Fruit, rice and arable growers hire contractors to spray wet, steep or soft ground where a tractor can't go. The contractors need a crop-spraying quadcopter drone that carries a useful load, travels on a small farm trailer and is ready to fly within minutes, without tools. Dealers sell, repair and stock it, so wearing and crash-damaged parts must come off with common hand tools. It works in dust, sun and corrosive spray, and is hosed down daily. It is a middle-priced machine: cost matters, but not above uptime.

The maker assembles, wires and tests in its own hall. Its suppliers cover machining, presswork, castings, forgings, extrusions, welding, springs, gears, plastics, rubber, printed parts, circuit boards and coatings.

| Need | Target or limit |
|---|---|
| Yearly volume | 4,000 |
| Liquid carried | 70 litres, 70 kg |
| Mass without liquid, ready to fly | 54 kg at most |
| Peak thrust | 540 N a rotor, for 3 s |
| Supply, to suit dealers' chargers | 48 V |
| Rotor power, loaded hover | about 17 kW |
| Loaded hover on one charge | 5 minutes |
| Width and length in flight | 3.5 m each at most |
| Transport size | 1,300 x 1,300 x 1,000 mm |
| Battery unit lifted by hand | 8 kg at most |
| Total spray flow | 25 litres a minute |
| Droplets, set in flight | 100 to 350 micrometres |
| Swath | 5 m |
| Filling, from either side | 50 mm hose or can; mouth at least 140 mm |
| Level landing, full tank | 3 g |
| Electrical parts | IPX5 to IEC 60529 |

---

**What 70 litres does to the aircraft**

At the brief's limits the loaded craft weighs 54 + 70 = 124 kg. Adding up the pieces as I size them gives about 62 kg empty, so I use 132 kg. Each rotor leans 9 degrees about its arm so that its thrust helps its yaw torque. Loaded hover then needs 132 x 9.81 / (4 x cos 9) = 328 N a rotor. Peak thrust is 540 N.

Two cases size the structure: peak thrust at the end of an arm, and a 3 g landing with a full tank, about 970 N a leg.

**Rotor size against span**

Hover power falls as the disc grows, so I use most of the span. A 1,524 mm rotor on centres about 1,590 mm apart leaves about 60 mm between discs and gives 3.12 m overall. A 1,220 mm rotor would need 25 percent more ideal power for the same thrust.

Estimated torque is 24 N m at 1,500 rpm, so four rotors take 4 x 24 x 157 = 15.1 kW at the shafts. The motors are bought frameless outrunners, rated at 26 N m and 41 N m peak, on two 6004 bearings 60 mm apart overall. They drive directly; a gearbox would allow a smaller motor but add a sealed, oiled wearing part in dust. Peak thrust needs about 40 N m, which leaves almost no torque margin. If the blades turn out to need more than 41 N m, the motor must have a longer stator.

The craft needs 32,000 blades a year. Laid-up carbon would be lighter, but it means much labour and a new kind of supplier. I mould PPS-GF40 over a 3 mm aluminium spar instead; the added mass is part of the miss below. The blades swing on 10 mm shoulder screws between two plates.

**Getting three metres onto a trailer**

Arms that fold straight down don't work: the hinge is 553 mm above the ground and the motor is 611 mm beyond it. The arms therefore fold sideways along the tank, the front pair by 141 degrees and the rear pair by 121. The front hinge pins lean 18 degrees, so those arms rise over the rear ones. Folded, the rear hubs set the width at about 1,150 mm. Length is about 1,050 mm and height about 870 mm.

At peak thrust the fold carries 540 x 0.611 = 330 N m. The outer half lies in a half shell on the fixed half, with the pin on the other side of the tube. An over-centre lever, set to 1,200 N, draws it home. Whether that keeps the joint seated under 330 N m is still to be worked out. A row of bolts would be simpler but needs tools. The hinge halves are forged 6061, because they take the knocks; they have 3 degrees of draft, and their bores, lugs, pin faces and latch slots are machined.

The arm tubes are 50 x 2.5 mm drawn 6061-T6. At the root's mouth the lever is 834 mm: 450 N m / 4,220 mm3 = 107 MPa at peak and 65 MPa in hover. A 40 x 2.5 tube would carry 105 MPa in every loaded hover, too much for a long fatigue life. The wire ports in the outer tubes concentrate stress: I estimate about 140 MPa at their edges at peak thrust, still to be tested. So do the 6.2 mm screw holes at the top and bottom of the inner tubes, 18 mm inside the root's mouth, whose fatigue life has yet to be calculated.

**A tank wrapped round the batteries**

Tank and batteries both want to be at the centre, so that trim hardly changes as the tank empties. Batteries stacked above the tank would raise the craft. I give the tank a well from above, and the packs stand in it. Two drain shafts through the tank keep the well dry.

One battery would weigh over 12 kg. Two of 960 Wh have a cell module of 6.05 kg each and come to about 6.7 kg with their cases. They drop onto blade sockets and are caught by sprung pawls. Each pack has 13 cells, nominally 48 V.

The tank is rotationally moulded HDPE, 3.2 mm thick. Blow moulding would cycle faster, but the well and through-shafts suit it badly. Threaded necks are moulded separately and spin-welded on. There is a filler on each shoulder.

**A narrow frame and its legs**

The frame is a ladder of 30 x 60 x 2 mm box beams. Forged arm roots fill the beam ends with 52 mm tongues, bonded in a jig and bolted. A welded corner would lose strength just where the arm's bending enters.

Below it, two bent 38 x 4 mm hoops and two welded braces form the cradle. Separate 30 x 2 mm legs plug into the hoops, so that a bent leg can be replaced. Two rails between the legs hold the tank up.

**Spray that reaches the crop**

Fixed nozzles tie droplet size to flow. A spinning disc sets it by speed, so two rotary atomizers hang under the rear rotors, about 1.7 m apart, where the downwash spreads the spray.

Two flexible-impeller pumps feed them. At 5.5 ml a turn and 3,600 rpm each displaces 19.8 litres a minute; after slip I expect 15. A centrifugal pump would be simpler, but its flow changes with pressure. Here dose is taken from pump turns and tank level, without a flow meter. Each atomizer has a 0.2 bar anti-drip valve.

**Current, leads and water**

Two copper bars of 20 x 3 mm run under the battery sockets. Each end feeds two controllers, about 178 A, or 3 A/mm2. The controllers sit on the arms in finned die-cast cases in the rotor wash, which keeps their phase leads short. Leads and hoses run inside the tubes through rubber grommets, with slack at the folds. The flight computer is in a gasketed tray at the nose, and the spray board in a gasketed box with IP67 sockets.

**How the volume shapes the pieces**

Four-off parts reach 16,000 a year, which pays for dies. Motor mounts, motor bases and controller cases are die-cast A380 with drafted walls. Housings, guides and covers are moulded, mostly in glass-filled nylon. Beams and tubes are sawn and drilled in jigs; gaskets are die-cut. Radars, camera, antennas, motor kits, bearings, cells, valves and fittings are bought.

**Building and repairing it**

The frame is bonded first. Nose, battery bay and cradle follow, then arms, motors and controllers. Aerials and covers close the body. The tank rises from below with its pumps, then legs and rails shut it in. Propellers and packs come last. In service the pumps come down as one group once their hoses and plugs are off and the outlet nut and bracket screws are undone. A controller is held by four screws, but the mount cap must be opened first to give its leads the slack for unplugging.

**Check against the brief**

- Yearly volume, 4,000: processes chosen for it; not costed.
- Liquid: to be tested. The tank holds about 70.2 litres to the foot of the fillers, a margin that moulding shrinkage could use up.
- Empty mass: missed, about 62 kg against 54. Carbon blades and arm tubes would save only part of the 8 kg, at a higher price: will the buyer accept 62 kg?
- Peak thrust: to be tested. No blade has been run; 540 N is calculated.
- Supply: met, 48 V.
- Rotor power: to be tested; 4 x 89 A x 48 V = 17.1 kW.
- Loaded hover: to be tested; 1,920 Wh / 17.3 kW gives 6.7 minutes to empty packs.
- Width and length in flight: met, 3.12 m at most.
- Transport size: met, about 1,150 x 1,050 x 870 mm.
- Battery unit: met, about 6.7 kg.
- Flow: to be tested; 30 litres a minute expected.
- Droplets and swath: to be tested. The discs reach 16,000 rpm only up to 9 litres a minute each, and 10,000 rpm at 15, so full flow gives coarser drops.
- Filling: met, a 164 mm mouth on each side.
- Landing: to be tested. Without help from the rails, a hoop sees 246 N m / 3,151 mm3 = 78 MPa near its brace weld, below the roughly 115 MPa that welded 6061 keeps. The legs see more where they leave the hoops: 218 N m / 1,155 mm3 = 189 MPa, against a yield of at least 240 MPa. The 22 x 2 mm rails under the full tank need a sum of their own. Hoops of 35 x 3 mm would save about 0.4 kg, but see 246 N m / 1,782 mm3 = 138 MPa. The larger ones stand only 0.6 mm from the battery bay, so the fit there must be checked. They also leave the M6 x 45 leg screws just flush with their lock nuts, 38 + 7 = 45 mm. Those screws carry the tank through the legs, so they must be M6 x 50, whose full thread passes the locking ring.
- IPX5: to be tested, above all at the vented motors and at the battery contacts, which stand in an open, drained bay.
- Dust, sun and corrosive spray: to be tested on coatings, plastics and seals. The blade screws are only blackened, which won't keep rust off; they must be zinc-flaked like the hinge screws.
- Ready within minutes, without tools: to be tested; arms and blades unfold by hand.
- Repair with hand tools: missed for the inner arm tubes, which are bonded into the frame. Outer arms, blades, legs and pumps unbolt. The arm roots must grip the inner tubes in split, screwed sockets instead of glue. The slit, the screws and the room for them in the forging are still to be worked out, and their hold has to be tested at 1.5 times the 450 N m peak before any arm flies in them.
- Middle price: not costed.

The arm clamps have no second catch, and one that opens in flight lets its arm fold. Each lever must have a spring catch that holds it shut. Where it sits, how firmly it holds and how one hand frees it are still to be worked out.

Without a drain valve, leftover spray would run over the hands of whoever empties the tank. The manifold therefore carries a stainless ball valve with a hose tail, for use on the trailer: on the ground it lies too low to fill a can.

The pumps hang 46 mm above the ground without a guard, where stones and stubble can break them. They must have a skid beneath them.

The model that follows has neither the lever catches, the longer leg screws, the zinc-flaked blade screws, the screwed sockets nor the pump skid yet. No craft may fly before the catches and the longer screws are in, and none may be sold before the zinc-flaked blade screws, the sockets and the skid are.

design.py (build123d, millimetres) builds the pieces and their assembly, and ends with product, the parts list, where each made piece names the folder of its shop programs. Its other words: bodies: what moves as one, the first standing still; joins: how the copies of a body hold; joints: a tree, each at 0 in the pose drawn; stops: copies that meet at the end of a range; order: each copy with the way it comes from, and how far; show: about six seconds of the product at work; limbs: a latch, tab or flap that bends as part of its piece; carries: the load of its use; yearly: how many are made in a year; spec: the ratings, loads, sizes and flows of such a product; drives: what moves each axis; tools: tool points with their payload; balances: it walks, flies, swims or balances; harnesses: wires and cables with their ends, holds and runs, cut to length. Part 1 of 4:

FILE: design.py
"""Crop-spraying quadcopter: 70 litre tank, four 60 inch folding rotors, two packs, two rotary atomizers."""

import math
from collections import defaultdict
from functools import cache
from itertools import combinations
from typing import NamedTuple

from build123d import *


# ---- Leads, over their insulation
SUPPLY_D, PHASE_D, BUS_D, COAX_D, ATOMIZER_LEAD_D, PUMP_LEAD_D, TAP_PAIR_D = 7.6, 8.9, 3.8, 1.37, 6.4, 5, 5.8

# ---- Frame
ARM_Z = 553  # middle plane of frame and arms
NODE_X, NODE_Y = 118, 222  # where side beam, cross beam and arm meet
BEAM_W, BEAM_H, BEAM_WALL, BEAM_R = 30, 60, 2, 2.5
SIDE_SHOULDER, CROSS_SHOULDER = 34, 46  # from the node to each beam's end
TONGUE_BOLTS = (12, 34)  # from a beam's end
TONGUE_L, BOND_LINE = 52, 0.2  # each tongue fills its beam but for the epoxy, which takes up the extrusion's tolerance
DECK_BOLT_Y = 104  # through guide, bay, beam and cradle
NOSE_BOLT_X, NOSE_BOLT_ROWS = 11, (-12, 20)  # from the middle of the cross beam
NOSE_BOLTS = [(x, z) for z in NOSE_BOLT_ROWS for x in (-NOSE_BOLT_X, NOSE_BOLT_X)]
HOOK_Y, HOOK_L, HOOK_SCREWS = 126, 32, (2, 16)
DECK = ARM_Z + BEAM_H / 2
ANTENNA_SEAT, ANTENNA_D, RTK_H, RADIO_H = 37, 26, 122, 128

# ---- Arms; x runs outward from the node
SWEEP = 38.7  # from the x axis
ARM_L, FOLD_AT = 886, 275
MOTOR_ROLL = 9  # about the arm: each rotor's thrust helps its yaw torque
HINGE_ROLL = {"front": 18, "rear": 0}  # the front arms rise over the rear ones as they fold
FOLD = {"front": 141, "rear": 121}
TUBE_D, INNER_WALL, OUTER_WALL = 50, 2.5, 2.5
SOCKET_D, SOCKET_DEPTH, LEAD_IN = TUBE_D + 0.15, 60, 1.8  # bonded
CABLE_BORE, ROOT_BORE = 42, 32
ROOT_END, ROOT_SCREW_X = 52, 34
BOSS_TOP = 33.5  # seat of the screws that clock each tube
PIN_Y, MOUTH = -38, 26  # hinge pin beside the tube; cable room on each side of it
SLEEVE_R, CRADLE_R, HINGE_END, HINGE_SCREW_X = 29, 35, 94, 58
LUG_IN, LUG_OUT, FORK_IN, FORK_TOP, FORK_OUT = 15, 27.9, 29, 37, 40
LUG_R, HINGE_PIN, STOP_D = 12, 10, 8
STOP_REACH = {"front": 14, "rear": 19}
PIN_PRESS = 0.03  # a dowel's hole is reamed so much under size
FORGE_DRAFT = 3

# ---- Over-centre clamp, in the plane across the arm
LATCH_X, LATCH_PIN, CRANK_PIN = 81, 5, 8
LEVER_PIVOT, CATCH = (46, 17), (-8, 36)
CRANK = (14, 1.9)  # link pin from the lever's pivot: along the pull, and past centre
LEVER_W, LEVER_WALL, LEVER_LUG, STUB_L, LINK_T = 30, 3, 11.3, 12, 4
ADJUSTER_X, ADJUSTER_SEAT, ADJUSTER_L = 56, 37, 12  # set to 1200 N in the link, which takes 50 N at the lever
LEVER_OPEN, LINK_SWING = 73.8, (-61.3, 4.4)

# ---- Motor and mount; z from the arm's axis
TUBE_END, MOUNT_NECK, MOUNT_NOSE, MOUNT_W = -64, -134, 78, 88
MOUNT_TOP, MOUNT_BOTTOM, MOUNT_WALL = 38, -32, 2.6
MOUNT_SCREWS = [(x, y) for x in (-122, -82) for y in (-32, 32)]
MOUNT_EAR_H, MOUNT_LOCATOR, MOUNT_SLIT = 12, -102, 1
MOUNT_BACK = TUBE_END - 4
MOUNT_END_WALL, EAR_WEB_T, NECK_BLEND = 5, 5, 4  # where the upper half's neck meets its box, under the motor
MOTOR_D, MOTOR_PCD, LEAD_X = 148, 70, 57
SHAFT_D, BEARING_D, BEARING_W, BEARING_SPAN = 20, 42, 12, 60  # two 6004
STATOR_D, STATOR_BORE, STATOR_Z, STATOR_H = 136, 96, 66, 30
SLOTS, POLES, AIR_GAP, MAGNET_T = 36, 42, 0.6, 3
YOKE_BORE = STATOR_D + 2 * (AIR_GAP + MAGNET_T)
BELL_RIM, BELL_TOP, SHAFT_HEAD = 102, 123, 26
BASE_DRAIN_D, BASE_DRAINS = 4, [(x, y) for x in (-8, 8) for y in (-41.5, 41.5)]  # beside the mount's roof, one for each well inside the stator
BEARING_TOP = MOUNT_TOP + BEARING_SPAN

# ---- Propeller
ROTOR_R, PIVOT_R, PIVOT_D = 762, 55, 10
HUB_PCD, PLATE_T, ROOT_T, ROOT_D, PTFE_T = 42, 6, 14, 42, 2
HUB_GAP = ROOT_T + 2 * PTFE_T
WASHER_T = 1.6
SPRING_T, SPRING_FITTED = 1.1, 1.25  # 1.55 free: the nut sets each blade to slip at about 2.5 N m
BLADE_Z = BELL_TOP + PLATE_T + HUB_GAP / 2
BLADE_CONE, BLADE_FOLD = 2, 124.5  # coned up, so that the blade's pull takes most of the thrust's bending off its shank
# from the pivot: station, leading edge, trailing edge, thickness, camber, pitch angle
BLADE_ROWS = [(14, 15, -15, 13.4, 0, 0), (45, 20, -21, 12.6, 0.4, 5), (90, 28, -42, 9.5, 2.2, 16), (150, 35, -61, 7.9, 4.2, 21.5), (230, 36, -61, 7.2, 4.8, 19), (330, 34, -55, 6.4, 4.4, 15.5),
              (440, 30, -47, 5.9, 3.7, 13), (550, 25, -38, 5, 3, 11.5), (650, 18, -30, 3.8, 2.2, 10.5), (ROTOR_R - PIVOT_R, 10, -25, 2.8, 1.6, 9.5)]
# The spar lies within the thick part of the blade: station and half width, and the holes through which the moulding keys
SPAR_T, SPAR_ROWS = 3, [(-17, 7), (-7, 17), (7, 17), (18, 11.5), (45, 14), (90, 21), (150, 22), (230, 16), (290, 9)]
SPAR_HOLES = [(0, PIVOT_D + 0.2), *((x, 6) for x in range(75, 280, 25))]
SPAR_TRIM = 0.1  # its trimmed edge may stand so much over size
ROTOR_POSE = {"front left": (106, -2, -32), "front right": (68, 33, 19), "rear left": (58, 16, 20), "rear right": (117, -8, -17)}

# ---- Speed controller; x from its middle
ESC_X, ESC_L, ESC_W = -203, 130, 68
ESC_SEAM, ESC_ROOF, ESC_TOP, ESC_WALL = 31, 49.5, 64, 2.5
ESC_FINS, ESC_FIN_PITCH = 11, 5.4
ESC_SCREW_Y = 36.5
ESC_SCREWS = [(x, s * ESC_SCREW_Y) for x in (-52, 52) for s in (-1, 1)]
ESC_BOARD, ESC_STANDOFF = (120, 54, 2), 2
ESC_PAD, ESC_PAD_T, ESC_PAD_GAP = (-16, 48, -15, 23.5), 1, 0.8  # behind the bridge, as cut and as squeezed
FOAM_SHEET, FOAM_T = 3, 2  # the gasket of a housing or filler cap, as cut and as squeezed
ESC_SUPPLY_X, ESC_SUPPLY_Y, ESC_PHASE_X, ESC_PHASE_Y, ESC_BUS_X, ESC_AUX_X = -23, 6.5, (1, 23, 35), 4.5, -36, 54
BULLET_D, BULLET_H, BULLET_GRIP, BULLET_HOLE = 10, 12, 8, 7  # sockets for the five heavy leads
BULLETS = {"plus": (ESC_SUPPLY_X, ESC_SUPPLY_Y), "minus": (ESC_SUPPLY_X, -ESC_SUPPLY_Y), **{phase: (x, ESC_PHASE_Y) for phase, x in zip("UVW", ESC_PHASE_X)}}
BANK_X, BANK_PINS, BANK_HOLE = 16.5, [(2.7, 25.45), (7.7, 25.45)], 1.4  # a bank of capacitors lies over each side of the bridge
ESC_BOARD_SCREWS = [(x, y) for x in (-46, 53.5) for y in (-21.5, 21.5)]
ESC_PORTS = [(-29, 0, (28, 27), 10), (1, -ESC_PHASE_Y, (16, 15), 7), (38, -2, (46, 20), 9)]  # wire ways through tube and saddle: x, y, size, corner radius
LAMP_L, LAMP_W = 12, 56

# ---- Batteries and their bay
PACK_W, PACK_D, PACK_Y, PACK_DRAFT = 190, 138, 70.5, 0.55
RIB_X, RIB_Y = 93, 137.5  # faces of the bay's ribs at its floor
PACK_FLOOR, PACK_SEAM, PACK_SHOULDER, PACK_CROWN = 348, 605, 625, 637
PACK_WALL, HANDLE_L, HANDLE_W, HANDLE_H, HANDLE_SCREW_X = 2.2, 164, 22, 22, 64
BAY_W, BAY_L, BAY_BOTTOM, BAY_WALL, BAY_DRAFT, BAY_FLANGE = 199, 293, 342, 2.5, 0.75, 3
BAY_DRAINS = (-128, -25, 25, 128)  # slots in its floor
BUS_X, BUS_W, BUS_T, BUS_Z, BUS_END = 18, 20, 3, 329, 203
BUS_POLES = (("plus", 1), ("minus", -1))  # the side on which each bar runs
BUS_TAB = {"plus": 577, "minus": 551}  # undersides of the terminal tabs
BUS_STUDS, BUS_TAP_Z, BUS_FIX_Z = (168, 191), 525, 490
SOCKET_SCREW_X = 42
HOOD_W, HOOD_TOP, HOOD_SCREW_X = 64, 600, 16  # over the rear terminals
GUIDE_L, GUIDE_H, GUIDE_W, GUIDE_BAR, GUIDE_FOOT = 290, 102, 28, 22, 5

# ---- Nose
NOSE_BACK, NOSE_FRONT, TRAY_W = -NODE_Y - BEAM_W / 2, -428, 88
TRAY_FLOOR, TRAY_RIM, TRAY_WALL, TRAY_DRAFT = 526, 591, 2.5, 1.5
TOWERS, TOWER_TOP, COVER_PILOTS = [(-27, -262), (27, -262), (0, -392)], 606, (30.5, 30.5, 13)
LID_Z, LID_T = TRAY_RIM + FOAM_T, 2  # the tray's own lid, under the cover
# All leads from the rear pass a split rubber comb in the tray's rim: x and diameter
COMB_W, COMB_T, COMB_H = 68, 8, 4
COMB_WAYS = {"supply": (0, TAP_PAIR_D), "packs": (-6.2, BUS_D), "spray": (6.2, BUS_D), "front left": (-11.2, BUS_D), "front right": (11.2, BUS_D), "rear left": (-16.2, BUS_D), "rear right": (16.2, BUS_D),
             "rear left antenna": (-26, COAX_D), "rear right antenna": (26, COAX_D), "front left antenna": (-30, COAX_D), "front right antenna": (30, COAX_D)}
FLIGHT_BOARD, FLIGHT_Y, FLIGHT_Z = (72, 106, 1.6), -327, 536
FLIGHT_BUS_X, FLIGHT_BUS_Y = {"front left": -13, "front right": 13, "rear left": -26, "rear right": 26, "spray": 0}, 36
FLIGHT_SENSOR_X, FLIGHT_SENSOR_Y = {"Pilot camera": -20, "Terrain radar": -7, "Forward radar": 20}, -46
FLIGHT_PACKS, VIDEO_MODULE, VIDEO_SOCKET = (-13, 47), (23, 3), (29.1, 7.5, 2.4)
FLIGHT_SCREWS = [(x, y) for x in (-31, 31) for y in (-48, 48)]
COVER_R, COVER_WALL = 7, 2
COVER_VENT, COVER_VENT_X, COVER_VENT_Z = (22, 6, 2.5), 17, 607
# corner centres of the cover's spine and wings, right half
COVER_SPINE = [(38, -410, 575), (38, -148, 575), (35, -405, 612), (31, -153, 636), (33, -290, 632)]
COVER_WINGS = [(76, -258, 575), (76, -222, 575), (36, -155, 575), (36, -274, 575), (68, -252, 612), (68, -226, 612), (30, -166, 629), (30, -264, 622)]
RADAR_X, RADAR_DEPTH, RADAR_Z = (-46, 126), 66, (512, 580)
RADAR_SCREWS = [(-24, 566), (24, 566)]
POD_X, POD_FRONT, POD_Z, DUCT_W = -113, -496, (532, 580), 32
POD_SCREWS, POD_PORT_Y, POD_SCREW_Z = (-290, -372), -410, 562
TERRAIN_Y, TERRAIN_SCREW_X = -402, 26

# ---- Cradle and legs
HOOP_D, HOOP_WALL, HOOP_R, HOOP_CORNER, HOOP_TAIL = 38, 4, 70, 198, 114
LEG_D, LEG_WALL, LEG_SPLAY, LEG_RAKE, LEG_START, LEG_BOLT = 30, 2, 17.5, 25, 58, 96
LEG_SOCKET = LEG_D + 0.5  # drilled after bending and welding
FOOT_R, FOOT_L, FOOT_COLLAR = 20, 120, 62
BRACE_D, BRACE_WALL, BRACE_AT = 30, 3, 58
TANK_PAD = (110, 24, 8)  # foam under each brace, squeezed to 5.4
RAIL_D, RAIL_AT, RAIL_OFFSET, RAIL_L, RAIL_WALL = 22, 257.25, 20, 664, 2
HOOP_Z = ARM_Z - BEAM_H / 2 - HOOP_D / 2

# ---- Tank, 70 litres to the foot of its fillers: corner centres of the right half of its shoulders and its belly
TANK_R, TANK_BLEND, TANK_WALL, TANK_SEAM = 30, 7, 3.2, 352
TANK_SHOULDERS = [(140, -186, 390), (296, -134, 390), (380, -88, 390), (408, -36, 390), (404, 30, 390), (370, 76, 390), (128, 176, 390),
                  (170, -219, 352), (304, -184, 352), (392, -104, 352), (417, -44, 352), (411, 36, 352), (378, 84, 352), (144, 200, 352),
                  (168, -217, 328.7), (210, -206, 328.7), (298, -176, 331), (360, -40, 337), (340, 60, 336), (210, 150, 328.7), (136, 190, 328.7)]
TANK_SADDLE = 403.5  # a flat under each brace
TANK_NUB, NUB_R = (441, -44, TANK_SEAM), 14  # at each end of the seam
TANK_BELLY = [(62, -230, TANK_SADDLE), (104, -170, TANK_SADDLE), (162, -178, 352), (112, -255, 352), (80, -310, 352), (154, -166, 166), (108, -254, 164), (72, -302, 164), (124, -124, 155), (40, -70, 150),
              (62, 230, TANK_SADDLE), (104, 170, TANK_SADDLE), (160, 170, 352), (112, 255, 352), (80, 318, 352), (154, 166, 166), (108, 254, 164), (72, 310, 164), (124, 124, 155), (40, 70, 150)]
WELL, WELL_FLOOR = (212, 318), 318  # the packs stand in it
DRAIN_D, DRAIN_Y, DRAIN_WAIST = 30, 112, 250  # two shafts through the tank drain the well
FILLER_X, NECK_D, NECK_SPIGOT, NECK_PITCH, NECK_FOOT, NECK_TOP = 315, 186, 173, 3, 420, 440
CAP_D, CAP_LOBES, CAP_RIBS, VENT_D, VENT_SPIGOT = 214, 12, 12, 66, 24
SUMP_D, SUMP_Z, SUMP_SPIGOT, TANK_BOTTOM, LEVEL_Y = 56, 102, 50, 120, -56

# ---- Pumps
PUMP_Z, PUMP_X, PUMP_OFFSET = 74, 46, 14
IMPELLER_D, CHAMBER_D, CHAMBER_L, ECCENTRIC, PUMP_L, PUMP_PCD = 42.6, 38, 22, 1.3, 34, 62
VANES, VANE_T, VANE_ROOT, PUMP_SHAFT, PUMP_OUTLET = 8, 3, 12.3, 8, 35
LINER_T, LINER_R, LINER_PORT, LINER_SHORT = 0.8, 2.5, 13, 0.1  # cup and wear plate; the cup's trimmed rim stops short of the plate
BRACKET_T, BRACKET_REACH, BRACKET_SCREW_Y, FLOOR_SLOPE = 2.5, 24, 35, 3.4
G14, G14_PITCH, HOSE_D, HOSE_BORE, FITTING_BORE = 13.16, 1.337, 12, 9, 8  # G1/4 ports for push-in fittings
SPRAY_BOARD, SPRAY_Y, SPRAY_BOLT = (96, 60, 1.6), 90, 36
SPRAY_SOCKETS = {"supply": (32, 12), "bus": (6, 12), "level": (-20, -16), "left": (4, -16), "right": (30, -16)}
SUPPLY_PINS = (1.6, 5.8)  # hole and pitch circle
SPRAY_SCREWS = [(x, y) for x in (-43, 43) for y in (-25, 25)]

# ---- Atomizers; z from the arm's axis
STALK_X, STALK_TOP, STALK_WAIST, STALK_END, STALK_SCREW, STALK_FLANGE = 6, -35, -150, -292, 27, 5.25
FEED_Z, FEED_PORT, FEED_D, DISC_Z, DISC_D = -295, -309, 64, -332, 60
HOSE_PORT_X = -32

SIDES = (-1, 1)


# ======================================================================= Sketches and features

def sin(degrees):
    return math.sin(math.radians(degrees))


def cos(degrees):
    return math.cos(math.radians(degrees))


def tan(degrees):
    return math.tan(math.radians(degrees))


def pitch_circle(d, count=4, start=45):
    return [(d / 2 * cos(start + 360 * k / count), d / 2 * sin(start + 360 * k / count)) for k in range(count)]


def plan(points, r=0):
    """A polygon in XY; r rounds all its corners."""
    if sum(a[0] * b[1] - a[1] * b[0] for a, b in zip(points, [*points[1:], points[0]])) < 0:
        points = points[::-1]
    face = Face(Wire.make_polygon(points))
    return face.fillet_2d(r, face.vertices()) if r else face


def oblong(x0, x1, y0, y1, r=0):
    return plan([(x0, y0), (x1, y0), (x1, y1), (x0, y1)], r)


def centred(length, width, r=0, x=0, y=0):
    return oblong(x - length / 2, x + length / 2, y - width / 2, y + width / 2, r)


def prism(sketch, z0, z1, draft=0, edge=0):
    """The sketch extruded from z0 to z1, narrowing by the draft; edge rounds its far end."""
    way = Vector(0, 0, abs(z1 - z0))
    solid = Solid.extrude_taper(sketch, way, draft) if draft else Solid.extrude(sketch, way)
    solid = solid.solid()
    if edge:
        solid = solid.fillet(edge, solid.faces().sort_by(Axis.Z)[-1].edges())
    return Pos(0, 0, z0) * (solid.mirror(Plane.XY) if z1 < z0 else solid)


def both_ways(sketch, height, draft=FORGE_DRAFT, edge=0):
    """Drafted up and down from a parting at z = 0."""
    half = prism(sketch, 0, height, draft, edge)
    return half + half.mirror(Plane.XY)


def across(sketch, x0, x1):
    """A sketch of (y, z) extruded along x."""
    return Plane.YZ * prism(sketch, x0, x1)


def block(x0, x1, y0, y1, z0, z1):
    return prism(oblong(x0, x1, y0, y1), z0, z1)


def turned(profile, r=0):
    """A profile of (radius, z) revolved about z."""
    return Solid.revolve(Plane.XZ * plan(profile, r), 360, Axis.Z)


def peg(d, z0, z1, x=0, y=0, draft=0):
    """A round boss or hole, d across at z0 and narrowing toward z1."""
    return Pos(x, y) * turned([(0, z0), (d / 2, z0), (d / 2 - abs(z1 - z0) * tan(draft), z1), (0, z1)])


def rod(d, start, way, length):
    return Solid.make_cylinder(d / 2, length, Plane(start, z_dir=way))


def ring(outside, inside, z0, z1):
    return turned([(inside / 2, z0), (outside / 2, z0), (outside / 2, z1), (inside / 2, z1)])


def hexagon(flats, z0, z1):
    return prism(plan(pitch_circle(flats / cos(30), 6, 0)), z0, z1)


def barrel(r, x0, x1):
    """A forged round along x, with drafted ends."""
    return rod(2 * r, (x0 - 1, 0, 0), (1, 0, 0), x1 - x0 + 2) & both_ways(oblong(x0, x1, -r - 9, r + 9), r + 2)


def pebble(corners, r):
    """The faceted body that wraps balls of radius r at the corners."""
    points = sorted(set(corners))
    facets = {}
    for a, b, c in combinations(points, 3):
        u, v = [q - p for p, q in zip(a, b)], [q - p for p, q in zip(a, c)]
        n = (u[1] * v[2] - u[2] * v[1], u[2] * v[0] - u[0] * v[2], u[0] * v[1] - u[1] * v[0])
        if size := math.hypot(*n):
            off = [((p[0] - a[0]) * n[0] + (p[1] - a[1]) * n[1] + (p[2] - a[2]) * n[2]) / size for p in points]
            if max(off) < 1e-6 or min(off) > -1e-6:
                facets[tuple(p for p, h in zip(points, off) if abs(h) < 1e-6)] = Vector(n) * (1 if max(off) < 1e-6 else -1)
    faces = []
    for rim, normal in facets.items():
        flat = Plane(sum((Vector(p) for p in rim), Vector()) / len(rim), z_dir=normal)
        faces.append(Face(Wire.make_polygon(sorted(rim, key=lambda p: math.atan2((q := flat.to_local_coords(Vector(p))).Y, q.X)))))
    return Solid(Shell(faces)).offset_3d([], r, kind=Kind.ARC)


def creases(solid):
    """The edges at which two faces meet at an angle."""
    normals = defaultdict(list)
    for face in solid.faces():
        for edge in face.edges():
            normals[edge].append(face.normal_at(edge @ 0.5))
    return [edge for edge, pair in normals.items() if pair[0].get_angle(pair[-1]) > 1]


def cut(*solids):
    add(list(solids), mode=Mode.SUBTRACT)


class Bore(NamedTuple):
    """A machined hole. kind: drill (through), flat (flat floor), ream, tap (through), blind tap, mill, or seat (bored, with a lead-in)."""
    at: tuple
    way: tuple
    d: float
    depth: float
    kind: str = "drill"


class Pocket(NamedTuple):
    """A milled pocket or flat: the middle of its mouth, its size along `along` and across, and its corner radius."""
    at: tuple
    way: tuple
    along: tuple
    size: tuple
    depth: float
    r: float


COARSE = {3: 0.5, 4: 0.7, 5: 0.8, 6: 1, 8: 1.25, 12: 1.75, 20: 2.5, G14: G14_PITCH}
UP, DOWN, OUT, BACK, FORE, AFT = (0, 0, 1), (0, 0, -1), (1, 0, 0), (-1, 0, 0), (0, -1, 0), (0, 1, 0)


def tap_drill(d):
    return round(d - COARSE[d], 1)


def machine(features):
    """Takes a table of holes and pockets off the piece in hand."""
    for f in features:
        if isinstance(f, Pocket):
            cut(Plane(f.at, x_dir=f.along, z_dir=f.way) * prism(centred(*f.size, f.r - 0.01), 0, f.depth))
            continue
        cut(rod(f.d, f.at, f.way, f.depth))
        if f.kind == "seat":
            cut(Plane(f.at, z_dir=f.way) * peg(f.d + 2 * LEAD_IN, 0, 2 * LEAD_IN, draft=45))
        if f.kind == "blind tap":
            cut(rod(tap_drill(f.d), f.at, f.way, f.depth + 2 * COARSE[f.d]))


def finished(blank, features):
    with BuildPart() as piece:
        add(blank)
        machine(features)
    return piece.part


def other_hand(piece):
    with BuildPart() as mirrored:
        add(piece)
        mirror(about=Plane.XZ, mode=Mode.REPLACE)
    return mirrored.part


# ======================================================================= Frame

SIDE_HALF, CROSS_HALF = NODE_Y - SIDE_SHOULDER, NODE_X - CROSS_SHOULDER


def beam_bolts(stations):
    return [Bore((s * x, 0, BEAM_H / 2), DOWN, 6.6, BEAM_H) for x in stations for s in SIDES]


SIDE_BEAM_HOLES = beam_bolts([DECK_BOLT_Y, *(SIDE_HALF - t for t in TONGUE_BOLTS)]) + [Bore((s * HOOK_Y, -BEAM_W / 2, z), AFT, 3.3, 3) for s in SIDES for z in HOOK_SCREWS]
CROSS_BEAM_HOLES = beam_bolts([CROSS_HALF - t for t in TONGUE_BOLTS]) + [Bore((x, f * BEAM_W / 2, z), (0, -f, 0), d, 3) for x, z in NOSE_BOLTS for f, d in ((-1, 6.6), (1, 12))]
CROSS_BEAM_HOLES += [Bore((s * HOOD_SCREW_X, 0, BEAM_H / 2), DOWN, 3.3, 3) for s in SIDES]


def box_beam(half, holes):
    with BuildPart() as beam:
        with BuildSketch(Plane.YZ):
            RectangleRounded(BEAM_W, BEAM_H, BEAM_R)
            RectangleRounded(BEAM_W - 2 * BEAM_WALL, BEAM_H - 2 * BEAM_WALL, BEAM_R - BEAM_WALL, mode=Mode.SUBTRACT)
        extrude(amount=half, both=True)
        machine(holes)
    return beam.part


def make_side_beam():
    return box_beam(SIDE_HALF, SIDE_BEAM_HOLES)


def make_cross_beam():
    return box_beam(CROSS_HALF, CROSS_BEAM_HOLES)


def socket_bore(mouth, way):
    """The bonded seat of a 50 mm arm tube."""
    return Bore((mouth, 0, 0), way, SOCKET_D, SOCKET_DEPTH, "seat")


def clocking_screws(x):
    return [Bore((x, 0, s * BOSS_TOP), (0, 0, -s), 6, 10, "tap") for s in SIDES]


def screw_bosses(x):
    return [peg(17, s * 22, s * BOSS_TOP, x, draft=7) for s in SIDES]


ROOT_TURN = Rot(0, 0, -SWEEP)  # the frame's axes as the arm sees them
TONGUES = [ROOT_TURN * Pos(0, -SIDE_SHOULDER) * Rot(0, 0, -90), ROOT_TURN * Pos(-CROSS_SHOULDER, 0) * Rot(0, 0, 180)]
TONGUE_HALF, TONGUE_FLANK = (size / 2 - BEAM_WALL - BOND_LINE for size in (BEAM_H, BEAM_W))


def spot(place, x=0, y=0, z=0):
    return tuple(round(v, 3) for v in (place * Pos(x, y, z)).position)


def heading(place, way=UP):
    return tuple(round(v, 6) for v in (place * Pos(*way)).position - place.position)


def tongue_cuts(t, s):
    """From above or below, as far as the middle: the tongue's face, both flanks, and two pockets that lighten it."""
    def pocket(x, y, z, size, depth, r):
        return Pocket(spot(t, x, y, s * z), (0, 0, -s), heading(t, OUT), size, depth, r)

    over = BEAM_H / 2 + 1
    return [pocket(TONGUE_L / 2 + 6, 0, over, (TONGUE_L + 12, 46), over - TONGUE_HALF, 6),
            *(pocket(TONGUE_L / 2, f * (TONGUE_FLANK + 6.5), over, (TONGUE_L + 12, 13), over + 1, 6) for f in SIDES),
            *(pocket(x, 0, TONGUE_HALF, (length, 18), BEAM_H / 2, 4) for x, length in ((sum(TONGUE_BOLTS) / 2, 10), (TONGUE_L - 2, 20)))]


ROOT_CUTS = [socket_bore(ROOT_END, BACK), Bore((ROOT_END, 0, 0), BACK, ROOT_BORE, 101, "flat"),
             *[pocket for t in TONGUES for s in SIDES for pocket in tongue_cuts(t, s)],
             *[Bore(spot(t, x, 0, TONGUE_HALF), DOWN, 6.6, 2 * TONGUE_HALF) for t in TONGUES for x in TONGUE_BOLTS],
             *clocking_screws(ROOT_SCREW_X), Bore((0, 0, ANTENNA_SEAT), DOWN, 6, 13, "tap")]


@cache
def root_forging():
    half = BEAM_W / 2
    corner = [(half, half), (-CROSS_SHOULDER, half), (-CROSS_SHOULDER, -half), (-half, -SIDE_SHOULDER), (half, -SIDE_SHOULDER)]
    with BuildPart() as root:
        add(ROOT_TURN * both_ways(plan(corner, 5), BEAM_H / 2 + 0.5, edge=2))
        add([t * both_ways(oblong(-6, TONGUE_L, -TONGUE_FLANK - 2.6, TONGUE_FLANK + 2.6, 4), BEAM_H / 2 - 1) for t in TONGUES])
        add(barrel(29.5, ROOT_END - SOCKET_DEPTH - 5, ROOT_END))
        add([*screw_bosses(ROOT_SCREW_X), peg(26, 24, ANTENNA_SEAT, draft=5)])
    return root.part


def make_arm_root():
    return finished(root_forging(), ROOT_CUTS)


def make_mirrored_arm_root():
    return other_hand(make_arm_root())


# Each lead has a hole of its own, (y, z, diameter)
ARM_WAYS = {"plus": (-5, 4, SUPPLY_D), "minus": (5, 4, SUPPLY_D), "signal": (0, 11, BUS_D), "hose": (0, -7.5, HOSE_D)}
MOTOR_WAYS = {"U": (-13, -3, PHASE_D), "V": (-11, 9, PHASE_D), "W": (0.5, 4.5, PHASE_D), "atomizer": (13, 2, ATOMIZER_LEAD_D), "hose": (1, -10, HOSE_D)}
GROMMET_L, GROMMET_SQUEEZE, LEAD_GRIP = 10, 1, 0.2
ROOT_GROMMET_X, TUBE_GROMMET_X, MOTOR_GROMMET_X = -36, ESC_X - 100, TUBE_END - 12


def cable_grommet(bore, ways):
    r = (bore + GROMMET_SQUEEZE) / 2
    with BuildPart() as grommet:
        add(turned([(0, 0), (r - 1, 0), (r - 0.15, 1.5), (r, GROMMET_L), (0, GROMMET_L)]))
        cut(*(peg(d, GROMMET_L, 0, y, z, math.degrees(LEAD_GRIP / 2 / GROMMET_L)) for y, z, d in ways.values()))
    return grommet.part


def make_root_grommet():
    return cable_grommet(ROOT_BORE, ARM_WAYS)


def make_tube_grommet():
    return cable_grommet(TUBE_D - 2 * OUTER_WALL, ARM_WAYS)


def make_motor_grommet():
    """With the tube's grommet it shuts off the length of tube into which the controller opens."""
    return cable_grommet(TUBE_D - 2 * OUTER_WALL, MOTOR_WAYS)


HOOK_SECTION = [(0, -6), (3, -6), (3, 23), (20, 23), (34, 44), (31, 46), (18, 26.5), (0, 26.5)]  # out from the beam, and up
HOOK_HOLES = [Bore((0, 3, z), FORE, 4.5, 3) for z in HOOK_SCREWS]


def make_strap_hook():
    """Takes the strap that holds the folded arms and blades on the road."""
    with BuildPart() as hook:
        add(across(plan(HOOK_SECTION, 1), -HOOK_L / 2, HOOK_L / 2))
        machine(HOOK_HOLES)
    return hook.part


# ======================================================================= Arms and their folds

INNER_SPAN = (ROOT_END - SOCKET_DEPTH, FOLD_AT - HINGE_END + SOCKET_DEPTH)  # from the node
OUTER_SPAN = (FOLD_AT + HINGE_END - SOCKET_DEPTH - ARM_L, TUBE_END)  # from the motor


def clocking_holes(x, roll=0, sides=SIDES):
    return [Bore(spot(Rot(roll, 0, 0), x, 0, s * TUBE_D / 2), heading(Rot(roll, 0, 0), (0, 0, -s)), 6.2, 4) for s in sides]


def inner_tube_holes(roll):
    return clocking_holes(ROOT_SCREW_X) + clocking_holes(FOLD_AT - HINGE_SCREW_X, roll)


def outer_tube_holes(roll):
    return clocking_holes(FOLD_AT + HINGE_SCREW_X - ARM_L, roll) + clocking_holes(MOUNT_LOCATOR, sides=[1])


OUTER_TUBE_PORTS = [Pocket((ESC_X + x, y, TUBE_D / 2), DOWN, OUT, size, 9, r) for x, y, size, r in ESC_PORTS]


def round_tube(d, wall, span, holes):
    with BuildPart() as tube:
        with BuildSketch(Plane.YZ.offset(span[0])):
            Circle(d / 2)
            Circle(d / 2 - wall, mode=Mode.SUBTRACT)
        extrude(amount=span[1] - span[0])
        machine(holes)
    return tube.part


def make_inner_tube(roll):
    return round_tube(TUBE_D, INNER_WALL, INNER_SPAN, inner_tube_holes(roll))


def make_outer_tube(roll):
    return round_tube(TUBE_D, OUTER_WALL, OUTER_SPAN, outer_tube_holes(roll) + OUTER_TUBE_PORTS)


def fold_stop(end):
    """Where the pin stands that the knuckle's flank meets when the arm is folded."""
    flank = LUG_R - LUG_IN * tan(FORGE_DRAFT)
    return spot(Pos(0, PIN_Y) * Rot(0, 0, -FOLD[end]), STOP_REACH[end], -flank - STOP_D / 2)[:2]


def pin_face(z, stock):
    return [Bore((0, PIN_Y, s * (z + stock)), (0, 0, -s), 24, stock, "mill") for s in SIDES]


ADJUSTER_CUTS = [Bore((ADJUSTER_X, ADJUSTER_SEAT + 1, 0), FORE, 18, 1, "mill"), Bore((ADJUSTER_X, ADJUSTER_SEAT, 0), FORE, 8, 12, "tap")]
FORK_CUTS = [socket_bore(-HINGE_END, OUT), Bore((-HINGE_END, 0, 0), OUT, CABLE_BORE, HINGE_END + MOUTH - 2, "flat"),
             Bore((HINGE_END, 0, 0), BACK, 2 * SLEEVE_R + 0.1, HINGE_END - MOUTH + 4, "mill"),
             Bore((LATCH_X + 12, 54, 0), BACK, 15 + CRANK_PIN, 24, "mill"),
             *[Bore((LATCH_X + LEVER_LUG, LEVER_PIVOT[0], s * LEVER_PIVOT[1]), BACK, LATCH_PIN - PIN_PRESS, 2 * LEVER_LUG, "ream") for s in SIDES],
             Pocket((2, -56, 0), AFT, OUT, (2 * MOUTH + 4, 2 * FORK_IN), 60, 7), Pocket((-14, -56, 0), AFT, OUT, (80, 2 * FORK_IN), 26, 7),
             Pocket((LATCH_X, 55, 0), FORE, UP, (60, LINK_T + 2.2), 19, 3), *[Pocket((LATCH_X, 22, s * 36), (0, 0, -s), AFT, (40, LINK_T + 2.2), 30, 3) for s in SIDES],
             *ADJUSTER_CUTS, *pin_face(FORK_OUT, 1.5), *clocking_screws(-HINGE_SCREW_X),
             Bore((0, PIN_Y, FORK_OUT), DOWN, 12, 2 * FORK_OUT + 1, "ream"),
             *[Bore((*fold_stop(end), FORK_TOP), DOWN, STOP_D - PIN_PRESS, 2 * FORK_TOP + 1, "ream") for end in FOLD]]


@cache
def fork_forging():
    """The fixed half of a fold: a socket, two lugs, and a half shell in which the outer arm lies."""
    with BuildPart() as fork:
        add(barrel(SLEEVE_R, -HINGE_END, -20))
        add(both_ways(plan([(-46, 12), (-46, -18), (-32, -55.5), (15, -53), (15, -28), (1, 20)], 11), FORK_TOP, edge=3))
        add(barrel(CRADLE_R, -40, HINGE_END) & both_ways(oblong(-60, 110, 7, 50), 40))
        add(both_ways(oblong(LATCH_X - LEVER_LUG, LATCH_X + LEVER_LUG, 20, 54, 6), 24.5, edge=4))
        add(both_ways(oblong(ADJUSTER_X - 11, LATCH_X, 20, ADJUSTER_SEAT + 0.5, 4), 10, edge=2))
        add([*screw_bosses(-HINGE_SCREW_X), *(peg(19, s * 34, s * (FORK_OUT + 1), 0, PIN_Y, 7) for s in SIDES)])
    return fork.part


def make_hinge_fork():
    return finished(fork_forging(), FORK_CUTS)


KNUCKLE_CUTS = [socket_bore(HINGE_END, BACK), Bore((HINGE_END, 0, 0), BACK, CABLE_BORE, HINGE_END - 6, "flat"),
                *[Bore((LATCH_X + 9, CATCH[0], s * CATCH[1]), BACK, LATCH_PIN - PIN_PRESS, 18, "ream") for s in SIDES],
                Pocket((2, -52, 0), AFT, OUT, (2 * MOUTH - 4, 2 * LUG_IN), 46, 6),
                *pin_face(LUG_OUT, 1.5), Bore((0, PIN_Y, LUG_OUT), DOWN, HINGE_PIN + 0.03, 2 * LUG_OUT + 1, "ream"),
                *[Pocket((LATCH_X, CATCH[0], s * 43), (0, 0, -s), AFT, (34, LINK_T + 1.4), 13.5, 2.5) for s in SIDES],
                *clocking_screws(HINGE_SCREW_X)]


@cache
def knuckle_forging():
    flank = PIN_Y - LUG_R
    with BuildPart() as knuckle:
        add(barrel(SLEEVE_R, MOUTH, HINGE_END))
        add(both_ways(plan([(-LUG_R, flank), (27, flank), (56, -18), (30, -6), (-LUG_R, -29)], 10), LUG_OUT - 0.5, edge=1.5))
        for s in SIDES:
            add(prism(centred(18, 17, 4, LATCH_X, CATCH[0]), s * 22, s * 42, FORGE_DRAFT, 2))
            add(peg(19, s * 25, s * (LUG_OUT + 1), 0, PIN_Y, 7))
        add(screw_bosses(HINGE_SCREW_X))
    return knuckle.part


def make_hinge_knuckle():
    return finished(knuckle_forging(), KNUCKLE_CUTS)


# Lever and link: origin on the lever's pivot, y along the pull from the catch
PULL_L = math.dist(LEVER_PIVOT, CATCH)
PULL_ANGLE = math.degrees(math.atan2(LEVER_PIVOT[1] - CATCH[1], LEVER_PIVOT[0] - CATCH[0]))
LEVER_EDGE = [(-88, 3), (-70, 7), (-48, 7), (-30, 5), (-10.3, -7), (24, -7)]
LEVER_BACK = [(23, 12), (2, 17), (-32, 21), (-64, 20), (-87, 8)]
LEVER_ROOM = [(-83, -20), (-82, 7.5), (-63, 17.3), (-32, 18.3), (1, 14.4), (28, 8), (28, -20)]
LEVER_DIMPLES = [(-22, 18.8), (-45, 19.6)]  # for the fingers: place along the back, and floor
LEVER_HOLES = [Bore((LEVER_W / 2, 0, 0), BACK, LATCH_PIN + 0.2, LEVER_W), Bore((LEVER_W / 2, *CRANK), BACK, CRANK_PIN - PIN_PRESS, LEVER_W, "ream")]


def lever_room():
    return across(plan(LEVER_ROOM, 3), -20, 20) & prism(centred(LEVER_W - 2 * LEVER_WALL + 1.4, 220), -20, 25, 1.5)


@cache
def lever_casting():
    with BuildPart() as lever:
        add(across(plan(LEVER_EDGE + LEVER_BACK), -20, 20) & prism(centred(LEVER_W, 220), -7, 25, 1.5))
        fillet([e for e in lever.edges().filter_by(Axis.X) if e.center().Z > 12], 30)
        cut(lever_room(), *(peg(11, z, z + 4, 0, y, -30) for y, z in LEVER_DIMPLES))
    return lever.part


def make_clamp_lever():
    return finished(lever_casting(), LEVER_HOLES)


# It bows round the tube and hooks over the knuckle's pin; the hook is undercut, so that its pull draws it on
HOOK_UNDERCUT = 15
LINK_OUTLINE = [(21.5, 5.5), (16, 9.4), (-20, 12.5), (-40, 14), (-60, 10), (-PULL_L - 10, 4), (-PULL_L - 9, -4.5), (-PULL_L - 1.4, -4.5),
                (-PULL_L - 3.3, 2.6), (-54, 2.6), (-40, 6), (-20, 4.5), (3, -1), (14, -6), (21.5, -2.5)]
LINK_HOLES = [Bore((*CRANK, LINK_T / 2), DOWN, CRANK_PIN + 0.2, LINK_T)]


def make_clamp_link():
    with BuildPart() as link:
        extrude(plan(LINK_OUTLINE, 2), amount=LINK_T / 2, both=True)
        machine(LINK_HOLES)
    return link.part


# ======================================================================= Motor mounts

def mount_shell(height, roof, end_wall=MOUNT_WALL):
    """Half of the split clamp: a half tube with screw ears, and a finned box under the motor."""
    half, back, w = MOUNT_W / 2, MOUNT_BACK, MOUNT_WALL
    with BuildPart() as shell:
        add(prism(oblong(back, MOUNT_NOSE, -half, half, 18), 0, height, 2, 5))
        add(rod(TUBE_D + 7, (MOUNT_NECK - 1, 0, 0), OUT, 80) & prism(oblong(MOUNT_NECK, back + 8, -40, 40), 0, 35, 2))
        for x, y in MOUNT_SCREWS:
            add(prism(centred(12, 22, 5.5, x, y - math.copysign(5, y)), 0, MOUNT_EAR_H, 2))
        add([prism(centred(4.4, MOUNT_W + 10, 2, x), 0, height - 7, 2) for x in range(-36, 37, 12)])
        cut(prism(oblong(back + end_wall, MOUNT_NOSE - w, w - half, half - w, 18 - w + (end_wall - w)), 0, height - roof, 2, 2.5))
        cut(rod(TUBE_D, (MOUNT_NECK - 2, 0, 0), OUT, TUBE_END - MOUNT_NECK + 4))
    return shell.part


def mount_core(height, parting=0):
    """All that the core of either half may fill."""
    inset = MOUNT_WALL / 2
    box = oblong(MOUNT_BACK + inset, MOUNT_NOSE - inset, inset - MOUNT_W / 2, MOUNT_W / 2 - inset, 18 - inset)
    return block(-200, 150, -100, 100, -40, parting) + prism(box, 0, height, 2, 3) + rod(TUBE_D + 0.4, (-200, 0, 0), OUT, 200 + TUBE_END + 3)


MOUNT_HOLES = [*[Bore((x, y, 0), UP, 5, MOUNT_EAR_H + 1, "tap") for x, y in MOUNT_SCREWS], clocking_screws(MOUNT_LOCATOR)[1]]


@cache
def mount_casting():
    """This half alone carries the rotor: its neck blends into a thick end wall, and a web ties each near ear to the side wall."""
    (ear_x, ear_y), neck = MOUNT_SCREWS[-1], TUBE_D / 2 + 2
    outline = [(ear_x, neck), (MOUNT_BACK + 2, neck), (MOUNT_BACK + 6, ear_y + 4), (MOUNT_BACK + 14, MOUNT_W / 2 - 1), (ear_x, ear_y + 5.5)]
    web = prism(plan(outline), 0, EAR_WEB_T, 2)
    with BuildPart() as mount:
        add(mount_shell(MOUNT_TOP, 4, MOUNT_END_WALL))
        fillet([e for e in creases(mount.part) if abs(e.center().X - MOUNT_BACK) < 2 and e.center().Z > 1], NECK_BLEND)
        add([web, web.mirror(Plane.XZ)])
        add([prism(centred(46, 23, 3, MOUNT_LOCATOR - 4), 25.2, 29.2, 6), peg(14, 26, BOSS_TOP, MOUNT_LOCATOR, draft=4)])
        cut(peg(37, MOUNT_TOP, 33, draft=5), *(peg(7.4, MOUNT_TOP, 33, x, y, 5) for x, y in pitch_circle(MOTOR_PCD)))
        cut(prism(centred(20, 36, 8, LEAD_X - 2), MOUNT_TOP, 33, 5), *(peg(3.9, 0, 10, x, y, 2.6) for x, y in MOUNT_SCREWS))
    return mount.part


def make_motor_mount():
    return finished(mount_casting(), MOUNT_HOLES)


def make_mount_cap():
    """Drawn with its floor up; the rear pair carry the atomizers, and in the front pair the ports drain."""
    floor = -MOUNT_BOTTOM
    with BuildPart() as cap:
        add(mount_shell(floor, MOUNT_WALL))
        split(bisect_by=Plane.XY.offset(MOUNT_SLIT))  # the halves stand apart, so that their screws squeeze the tube
        cut(*(peg(6.6, 0, MOUNT_EAR_H, x, y, 2.6) for x, y in MOUNT_SCREWS))
        cut(peg(18, floor, floor - 3, STALK_X, draft=6), prism(centred(34, 20, 9, HOSE_PORT_X - 4), floor, floor - 3, 6))
        cut(*(peg(6.1, floor, floor - 3, STALK_X, s * STALK_SCREW, 6) for s in SIDES))
    return cap.part


# ======================================================================= Motors

SEAT_R, SEAT_TOP = STATOR_BORE / 2 - 0.03, STATOR_Z + 22
BASE_HOLES = [*[Bore((x, y, MOUNT_TOP), UP, 6, 14, "blind tap") for x, y in pitch_circle(MOTOR_PCD)], Pocket((LEAD_X, 0, MOUNT_TOP), UP, AFT, (34, 11), 22, 4),
              *[Bore((x, y, MOUNT_TOP), UP, BASE_DRAIN_D, 4.5) for x, y in BASE_DRAINS]]
TURNING_STOCK = 0.5


@cache
def base_casting():
    """A dish with the bearing tower in its middle and a ring that carries the stator."""
    z, top = MOUNT_TOP - TURNING_STOCK, BEARING_TOP + 3
    with BuildPart() as base:
        add(turned([(20.7, z), (47, z), (66, 50), (69, 59), (66.2, 59), (64, 52), (50.2, 43), (49.7, STATOR_Z + 0.5), (48.6, STATOR_Z + 0.5), (48.3, SEAT_TOP), (45.8, SEAT_TOP),
                    (44.7, 41.5), (25.4, 41.5), (24.2, top), (18.2, top), (18.5, BEARING_TOP - 0.5), (19.4, BEARING_TOP - 0.5)]))
        add([peg(12.6, 41, 58, x, y, 2) for x, y in pitch_circle(MOTOR_PCD)])
        add([Rot(0, 0, a) * prism(oblong(23, 47, -2, 2), 41, 78, 1.5) for a in range(0, 360, 90)])
        cut(*(peg(4.8, z, z + 16, x, y, 2) for x, y in pitch_circle(MOTOR_PCD)))
    return base.part


def make_motor_base():
    z, r = MOUNT_TOP, BEARING_D / 2
    with BuildPart() as base:
        add(base_casting())
        cut(turned([(0, z - 1), (60, z - 1), (60, z), (r + 0.5, z), (r, z + 0.5), (r, BEARING_TOP), (0, BEARING_TOP)]))  # 6004 seat, H7
        cut(ring(104, 2 * SEAT_R, STATOR_Z, SEAT_TOP + 1))
        machine(BASE_HOLES)
    return base.part


SPIGOT_R = YOKE_BORE / 2 - 0.04
BELL_HOLES = [*[Bore((x, y, BELL_TOP), DOWN, 6, 20, "tap") for x, y in pitch_circle(HUB_PCD)], *[Bore((x, y, 112), DOWN, 11, 9) for x, y in pitch_circle(80, 12, 15)]]


@cache
def bell_forging():
    with BuildPart() as bell:
        add(turned([(0, BEARING_TOP - 1), (13.2, BEARING_TOP - 1), (14.5, 104), (28, 105), (32, 107), (66, 104.5), (68, 103), (68.7, 97), (72.5, 97), (72.8, BELL_RIM - 1),
                    (73.8, BELL_RIM - 1), (MOTOR_D / 2, 103.5), (73.6, 106), (70, 107.8), (31, 110.5), (28.6, 113), (27.6, BELL_TOP + 1), (0, BELL_TOP + 1)]))
    return bell.part


def make_rotor_bell():
    with BuildPart() as bell:
        add(bell_forging())
        cut(peg(SHAFT_D, 90, 130), peg(70, BELL_TOP, 130), peg(40, 90, BEARING_TOP), ring(160, 2 * SPIGOT_R, 90, BELL_RIM))
        machine(BELL_HOLES)
    return bell.part


SHAFT_END = MOUNT_TOP + 0.5
# k5 journals; the last 25 mm under the head are 0.04 tight in the bell
SHAFT_PROFILE = [(9.3, SHAFT_END), (10, SHAFT_END + 0.7), (10, BEARING_TOP), (10.02, BEARING_TOP + 1), (10.02, BELL_TOP), (SHAFT_HEAD / 2, BELL_TOP), (SHAFT_HEAD / 2, BELL_TOP + 4)]
SHAFT_TAP = Bore((0, 0, SHAFT_END), UP, 8, 20, "blind tap")


def make_motor_shaft():
    with BuildPart() as shaft:
        add(turned([(0, SHAFT_END), *SHAFT_PROFILE, (0, BELL_TOP + 4)]))
        machine([SHAFT_TAP])
    return shaft.part


SPACER_L = BEARING_SPAN - 2 * BEARING_W
INNER_SPACER, OUTER_SPACER = (24.4, 20.2), (41.8, 38)


def make_spacer(outside, inside):
    with BuildPart() as spacer:
        with BuildSketch():
            Circle(outside / 2)
            Circle(inside / 2, mode=Mode.SUBTRACT)
        extrude(amount=SPACER_L)
    return spacer.part


# ======================================================================= Propellers

PLATE_OUTLINE, PLATE_R = [(-73, -16), (0, -34), (73, -16), (73, 16), (0, 34), (-73, 16)], 17
PLATE_BORE = SHAFT_HEAD + 0.3
SPACER_LAND = 23.1  # a flat for the gate
PLATE_HOLES = [*[Bore((x, y, PLATE_T), DOWN, 6.6, PLATE_T) for x, y in pitch_circle(HUB_PCD)], *[Bore((s * PIVOT_R, 0, PLATE_T), DOWN, PIVOT_D + 0.03, PLATE_T, "ream") for s in SIDES]]


def make_hub_plate():
    with BuildPart() as plate:
        extrude(plan(PLATE_OUTLINE, PLATE_R), amount=PLATE_T)
        Hole(PLATE_BORE / 2)
        machine(PLATE_HOLES)
    return plate.part


def make_hub_spacer():
    """Stands between the hub plates, and stops the folded blades."""
    with BuildPart() as spacer:
        add(turned([(19, 0), (23, 0), (22.4, HUB_GAP), (19.8, HUB_GAP)]))
        add([peg(13, 0, HUB_GAP, x, y, 1.2) for x, y in pitch_circle(HUB_PCD)])
        add(block(21, SPACER_LAND, -2.2, 2.2, 0, 2.2))
        cut(*(peg(8, 0, HUB_GAP, x, y, 2.3) for x, y in pitch_circle(HUB_PCD)))
    return spacer.part


EDGE_LAND, GATE_X = 1.2, 0.4 - ROOT_D / 2


def blade_rows(steps):
    """The table of sections with so many steps between its rows, on a smooth curve through them."""
    rows = BLADE_ROWS
    slopes = [[(q - p) / (b[0] - a[0]) for p, q in zip(a, b)] for a, b in zip([rows[0], *rows[:-1]], [*rows[1:], rows[-1]])]
    return [tuple((1 + 2 * t) * (1 - t) ** 2 * p + t**2 * (3 - 2 * t) * q + (b[0] - a[0]) * t * (1 - t) * ((1 - t) * u - t * v) for p, q, u, v in zip(a, b, start, end))
            for a, b, start, end in zip(rows, rows[1:], slopes, slopes[1:]) for t in (k / steps for k in range(steps))] + [rows[-1]]


def blade_point(row, along, side=0):
    """A point of a cambered section: along runs from the leading edge (0) to the trailing edge (1); side 1 is the back, -1 the face."""
    x, lead, trail, thick, camber, pitch = row
    share = min(max(along, 0), 1)
    swell = share**0.6 * (1 - share) / 0.347
    z = 4 * camber * share * (1 - share) + side * (EDGE_LAND + (thick - EDGE_LAND) * swell) / 2
    y = lead + (trail - lead) * along
    mid = z if 0 < share < 1 else 0
    return Vector(x, y * cos(pitch) - mid * sin(pitch), y * sin(pitch) + z * cos(pitch) + (x - BLADE_ROWS[0][0]) * tan(BLADE_CONE))


def blade_section(row):
    back, face = ([blade_point(row, along, side) for along in (0, 0.05, 0.15, 0.3, 0.5, 0.75, 1)] for side in (1, -1))
    curves = [Edge.make_spline(points, parameters=list(range(7))) for points in (back, face[::-1])]
    return Wire([curves[0], Edge.make_line(back[-1], face[-1]), curves[1], Edge.make_line(face[0], back[0])])

def spar_sheet(low, high, half=30):
    """What lies between two offsets from the spar's middle surface, which follows the blade's twist."""
    def section(row):
        lead, middle, trail = (blade_point(row, (row[1] - y) / (row[1] - row[2])) for y in (14, 0, -14))
        centre = (lead + middle + trail) / 3 if row[0] >= BLADE_ROWS[0][0] else Vector(row[0], 0, 0)
        chord = (lead - trail).normalized()
        return Wire.make_polygon([centre + (chord * s * half + Vector(0, 0, z)) / chord.Y for s, z in ((-1, low), (1, low), (1, high), (-1, high))])

    eye = [(x, *BLADE_ROWS[0][1:]) for x in (-31, -16, -1)]
    return Solid.make_loft([section(row) for row in eye + blade_rows(2) if row[0] < SPAR_ROWS[-1][0] + 50])


@cache
def make_ccw_spar(over=0):
    rim = [(x + math.copysign(over, x), y + over) for x, y in SPAR_ROWS]
    with BuildPart() as spar:
        extrude(plan(rim + [(x, -y) for x, y in rim[::-1]], 6), amount=40, both=True)
        add(spar_sheet(-SPAR_T / 2, SPAR_T / 2), mode=Mode.INTERSECT)
        cut(*(peg(d, -40, 40, x) for x, d in SPAR_HOLES))
    return spar.part


def make_cw_spar():
    return other_hand(make_ccw_spar())


@cache
def blade_body():
    with BuildPart() as blade:
        add(Solid.make_loft([blade_section(row) for row in blade_rows(2)]))
        half, r = ROOT_T / 2, PIVOT_D / 2 + 0.1
        add(turned([(r, 0), (r + 0.07, half), (ROOT_D / 2 - 0.1, half), (ROOT_D / 2, 0), (ROOT_D / 2 - 0.1, -half), (r + 0.07, -half)])
            & both_ways(oblong(GATE_X, 30, -30, 30), 8, 0.6))
    return blade.part


@cache
def make_ccw_blade():
    with BuildPart() as blade:
        add(blade_body())
        cut(make_ccw_spar(SPAR_TRIM))
    return blade.part


def make_cw_blade():
    return other_hand(make_ccw_blade())


# ======================================================================= Speed controllers

LAMP_X = -ESC_L / 2 + 1.5 + LAMP_L / 2
ESC_SEAT = ESC_ROOF - ESC_STANDOFF
ESC_CASE_HOLES = [*[Bore((x, y, ESC_SEAM), UP, 4, 12, "blind tap") for x, y in ESC_SCREWS], *[Bore((x, y, ESC_SEAT), UP, 3, 7, "blind tap") for x, y in ESC_BOARD_SCREWS]]


@cache
def esc_casting():
    """The board seats on four standoffs, which set the squeeze of its pad on the plinth; this is relieved behind the phase sockets' joints."""
    roof, (x0, x1, y0, y1) = ESC_ROOF + ESC_WALL, ESC_PAD
    with BuildPart() as case:
        add(prism(centred(ESC_L, ESC_W, 6), ESC_SEAM, roof, 2, 1))
        add([prism(centred(9, 16, 4.4, x, y - math.copysign(3.5, y)), ESC_SEAM, ESC_SEAM + 17, 2) for x, y in ESC_SCREWS])
        cut(prism(centred(ESC_L - 2 * ESC_WALL, ESC_W - 2 * ESC_WALL, 3.5), ESC_SEAM, ESC_ROOF, 2.3, 1))
        add(prism(oblong(x0, x1, -y1, -y0, 2), ESC_SEAT + ESC_PAD_GAP, ESC_ROOF + 0.2, -10))
        cut(*(peg(BULLET_D + 3.6, ESC_SEAT, ESC_ROOF, x, -ESC_PHASE_Y, 10) for x in ESC_PHASE_X))
        for k in range(ESC_FINS):
            add(prism(centred(96, 2.6, 1, 12, (k - ESC_FINS // 2) * ESC_FIN_PITCH), roof - 1, ESC_TOP, 2.5))
        for x, y in ESC_BOARD_SCREWS:
            add([peg(7, ESC_ROOF + 0.5, ESC_SEAT, x, y, 6), peg(6.4, roof - 1, ESC_SEAT + 11, x, y, 3.5)])
        cut(*(peg(3.1, ESC_SEAM, ESC_SEAM + 10, x, y, 2.6) for x, y in ESC_SCREWS))
        cut(prism(centred(6, LAMP_W - 10, 2, LAMP_X), roof, ESC_ROOF - 0.2, 6))
    return case.part


def make_controller_case():
    return finished(esc_casting(), ESC_CASE_HOLES)


SADDLE_TOP = ESC_SEAM - FOAM_T


def port_spouts(inset):
    """From the saddle's floor through the wall of the tube."""
    def rim(port, z):
        x, y, (length, width), r = port
        less = inset + (SADDLE_TOP - z) * tan(0.6)
        return Pos(0, 0, z) * centred(length - 2 * less, width - 2 * less, r - less, x, y).outer_wire()

    bore = rod(TUBE_D - 2 * OUTER_WALL, (-ESC_L, 0, 0), OUT, 2 * ESC_L)
    return [Solid.make_loft([rim(port, SADDLE_TOP), rim(port, 12)], ruled=True) - bore for port in ESC_PORTS]


def make_controller_saddle():
    """Closes the case from below, which stands on its four ears; its three spouts are bonded into the tube's ports and line them for the wires."""
    floor = SADDLE_TOP - 2.2
    with BuildPart() as saddle:
        add(prism(centred(ESC_L + 2, ESC_W + 2, 6), 0, SADDLE_TOP, 1))
        for x, y in ESC_SCREWS:
            add(peg(10, 0, ESC_SEAM, x, y, 0.6) - prism(centred(ESC_L + 2, ESC_W + 1.6), ESC_SEAM, SADDLE_TOP, 3))
        cut(prism(centred(ESC_L - 2.4, ESC_W - 3.4, 3.8), 0, floor, 1))
        add([prism(centred(2.6, ESC_W - 2, 0, x), floor + 1, 0, 0.6) for x, _ in ESC_SCREWS[::2]])
        cut(rod(TUBE_D, (-ESC_L, 0, 0), OUT, 2 * ESC_L), *(peg(5.1, 0, ESC_SEAM, x, y, 0.55) for x, y in ESC_SCREWS))
        add(port_spouts(0.05))
        cut(*port_spouts(1.6))
    return saddle.part


ESC_GASKET = (ESC_L + 0.4, ESC_W + 0.4, 6, 4.5)  # length, width, corner radius, land


def make_frame_gasket(length, width, r, land):
    with BuildPart() as gasket:
        with BuildSketch():
            RectangleRounded(length, width, r)
            RectangleRounded(length - 2 * land, width - 2 * land, 2, mode=Mode.SUBTRACT)
        extrude(amount=FOAM_SHEET)
    return gasket.part


STRAP_T, STRAP_GAP = 3, 0.2


def make_controller_strap():
    with BuildPart() as strap:
        add(rod(TUBE_D + 2 * STRAP_T, (-9, 0, 0), OUT, 18) & prism(centred(15, 80), -STRAP_GAP, -30, 1))
        add(prism(centred(16, 2 * ESC_SCREW_Y + 11, 4), -STRAP_GAP, -4, 1))
        cut(rod(TUBE_D, (-10, 0, 0), OUT, 20), *(peg(4.6, -STRAP_GAP, -5, 0, y, 1) for _, y in ESC_SCREWS[:2]))
    return strap.part


def make_lamp_lens():
    with BuildPart() as lens:
        add(prism(centred(LAMP_L, LAMP_W + 4, 4), 0, 9, 3, 3))
        cut(prism(centred(LAMP_L - 3.6, LAMP_W + 0.4, 2.2), 0, 7.2, 3, 1.2))
    return lens.part


def bare_board(size, screws):
    with BuildPart() as board:
        with BuildSketch():
            Rectangle(*size[:2])
            with Locations(screws):
                Circle(1.6, mode=Mode.SUBTRACT)
        extrude(amount=size[2])
    return board.part


PAD_SHEET = (ESC_SUPPLY_X - BULLET_D, ESC_BOARD[0] / 2, -ESC_BOARD[1] / 2 - 1, ESC_BOARD[1] / 2 + 1, 3)
PAD_EYES = [(at, 7) for at in ESC_BOARD_SCREWS[2:]]


def make_thermal_pad():
    """Ceramic-filled, 5 W/mK; it also insulates. Two of the board's standoffs locate it."""
    with BuildPart() as pad:
        extrude(oblong(*PAD_SHEET), amount=ESC_PAD_T)
        cut(*(peg(d, 0, ESC_PAD_T, *at) for at, d in PAD_EYES))
    return pad.part


def make_controller_board():
    sockets = [Bore((x, y, 0), UP, BULLET_HOLE, ESC_BOARD[2]) for x, y in BULLETS.values()]
    pins = [Bore((BANK_X + s * x, s * y, 0), UP, BANK_HOLE, ESC_BOARD[2]) for x, y in BANK_PINS for s in SIDES]
    return finished(bare_board(ESC_BOARD, ESC_BOARD_SCREWS), sockets + pins)


def make_flight_board():
    return bare_board(FLIGHT_BOARD, FLIGHT_SCREWS)
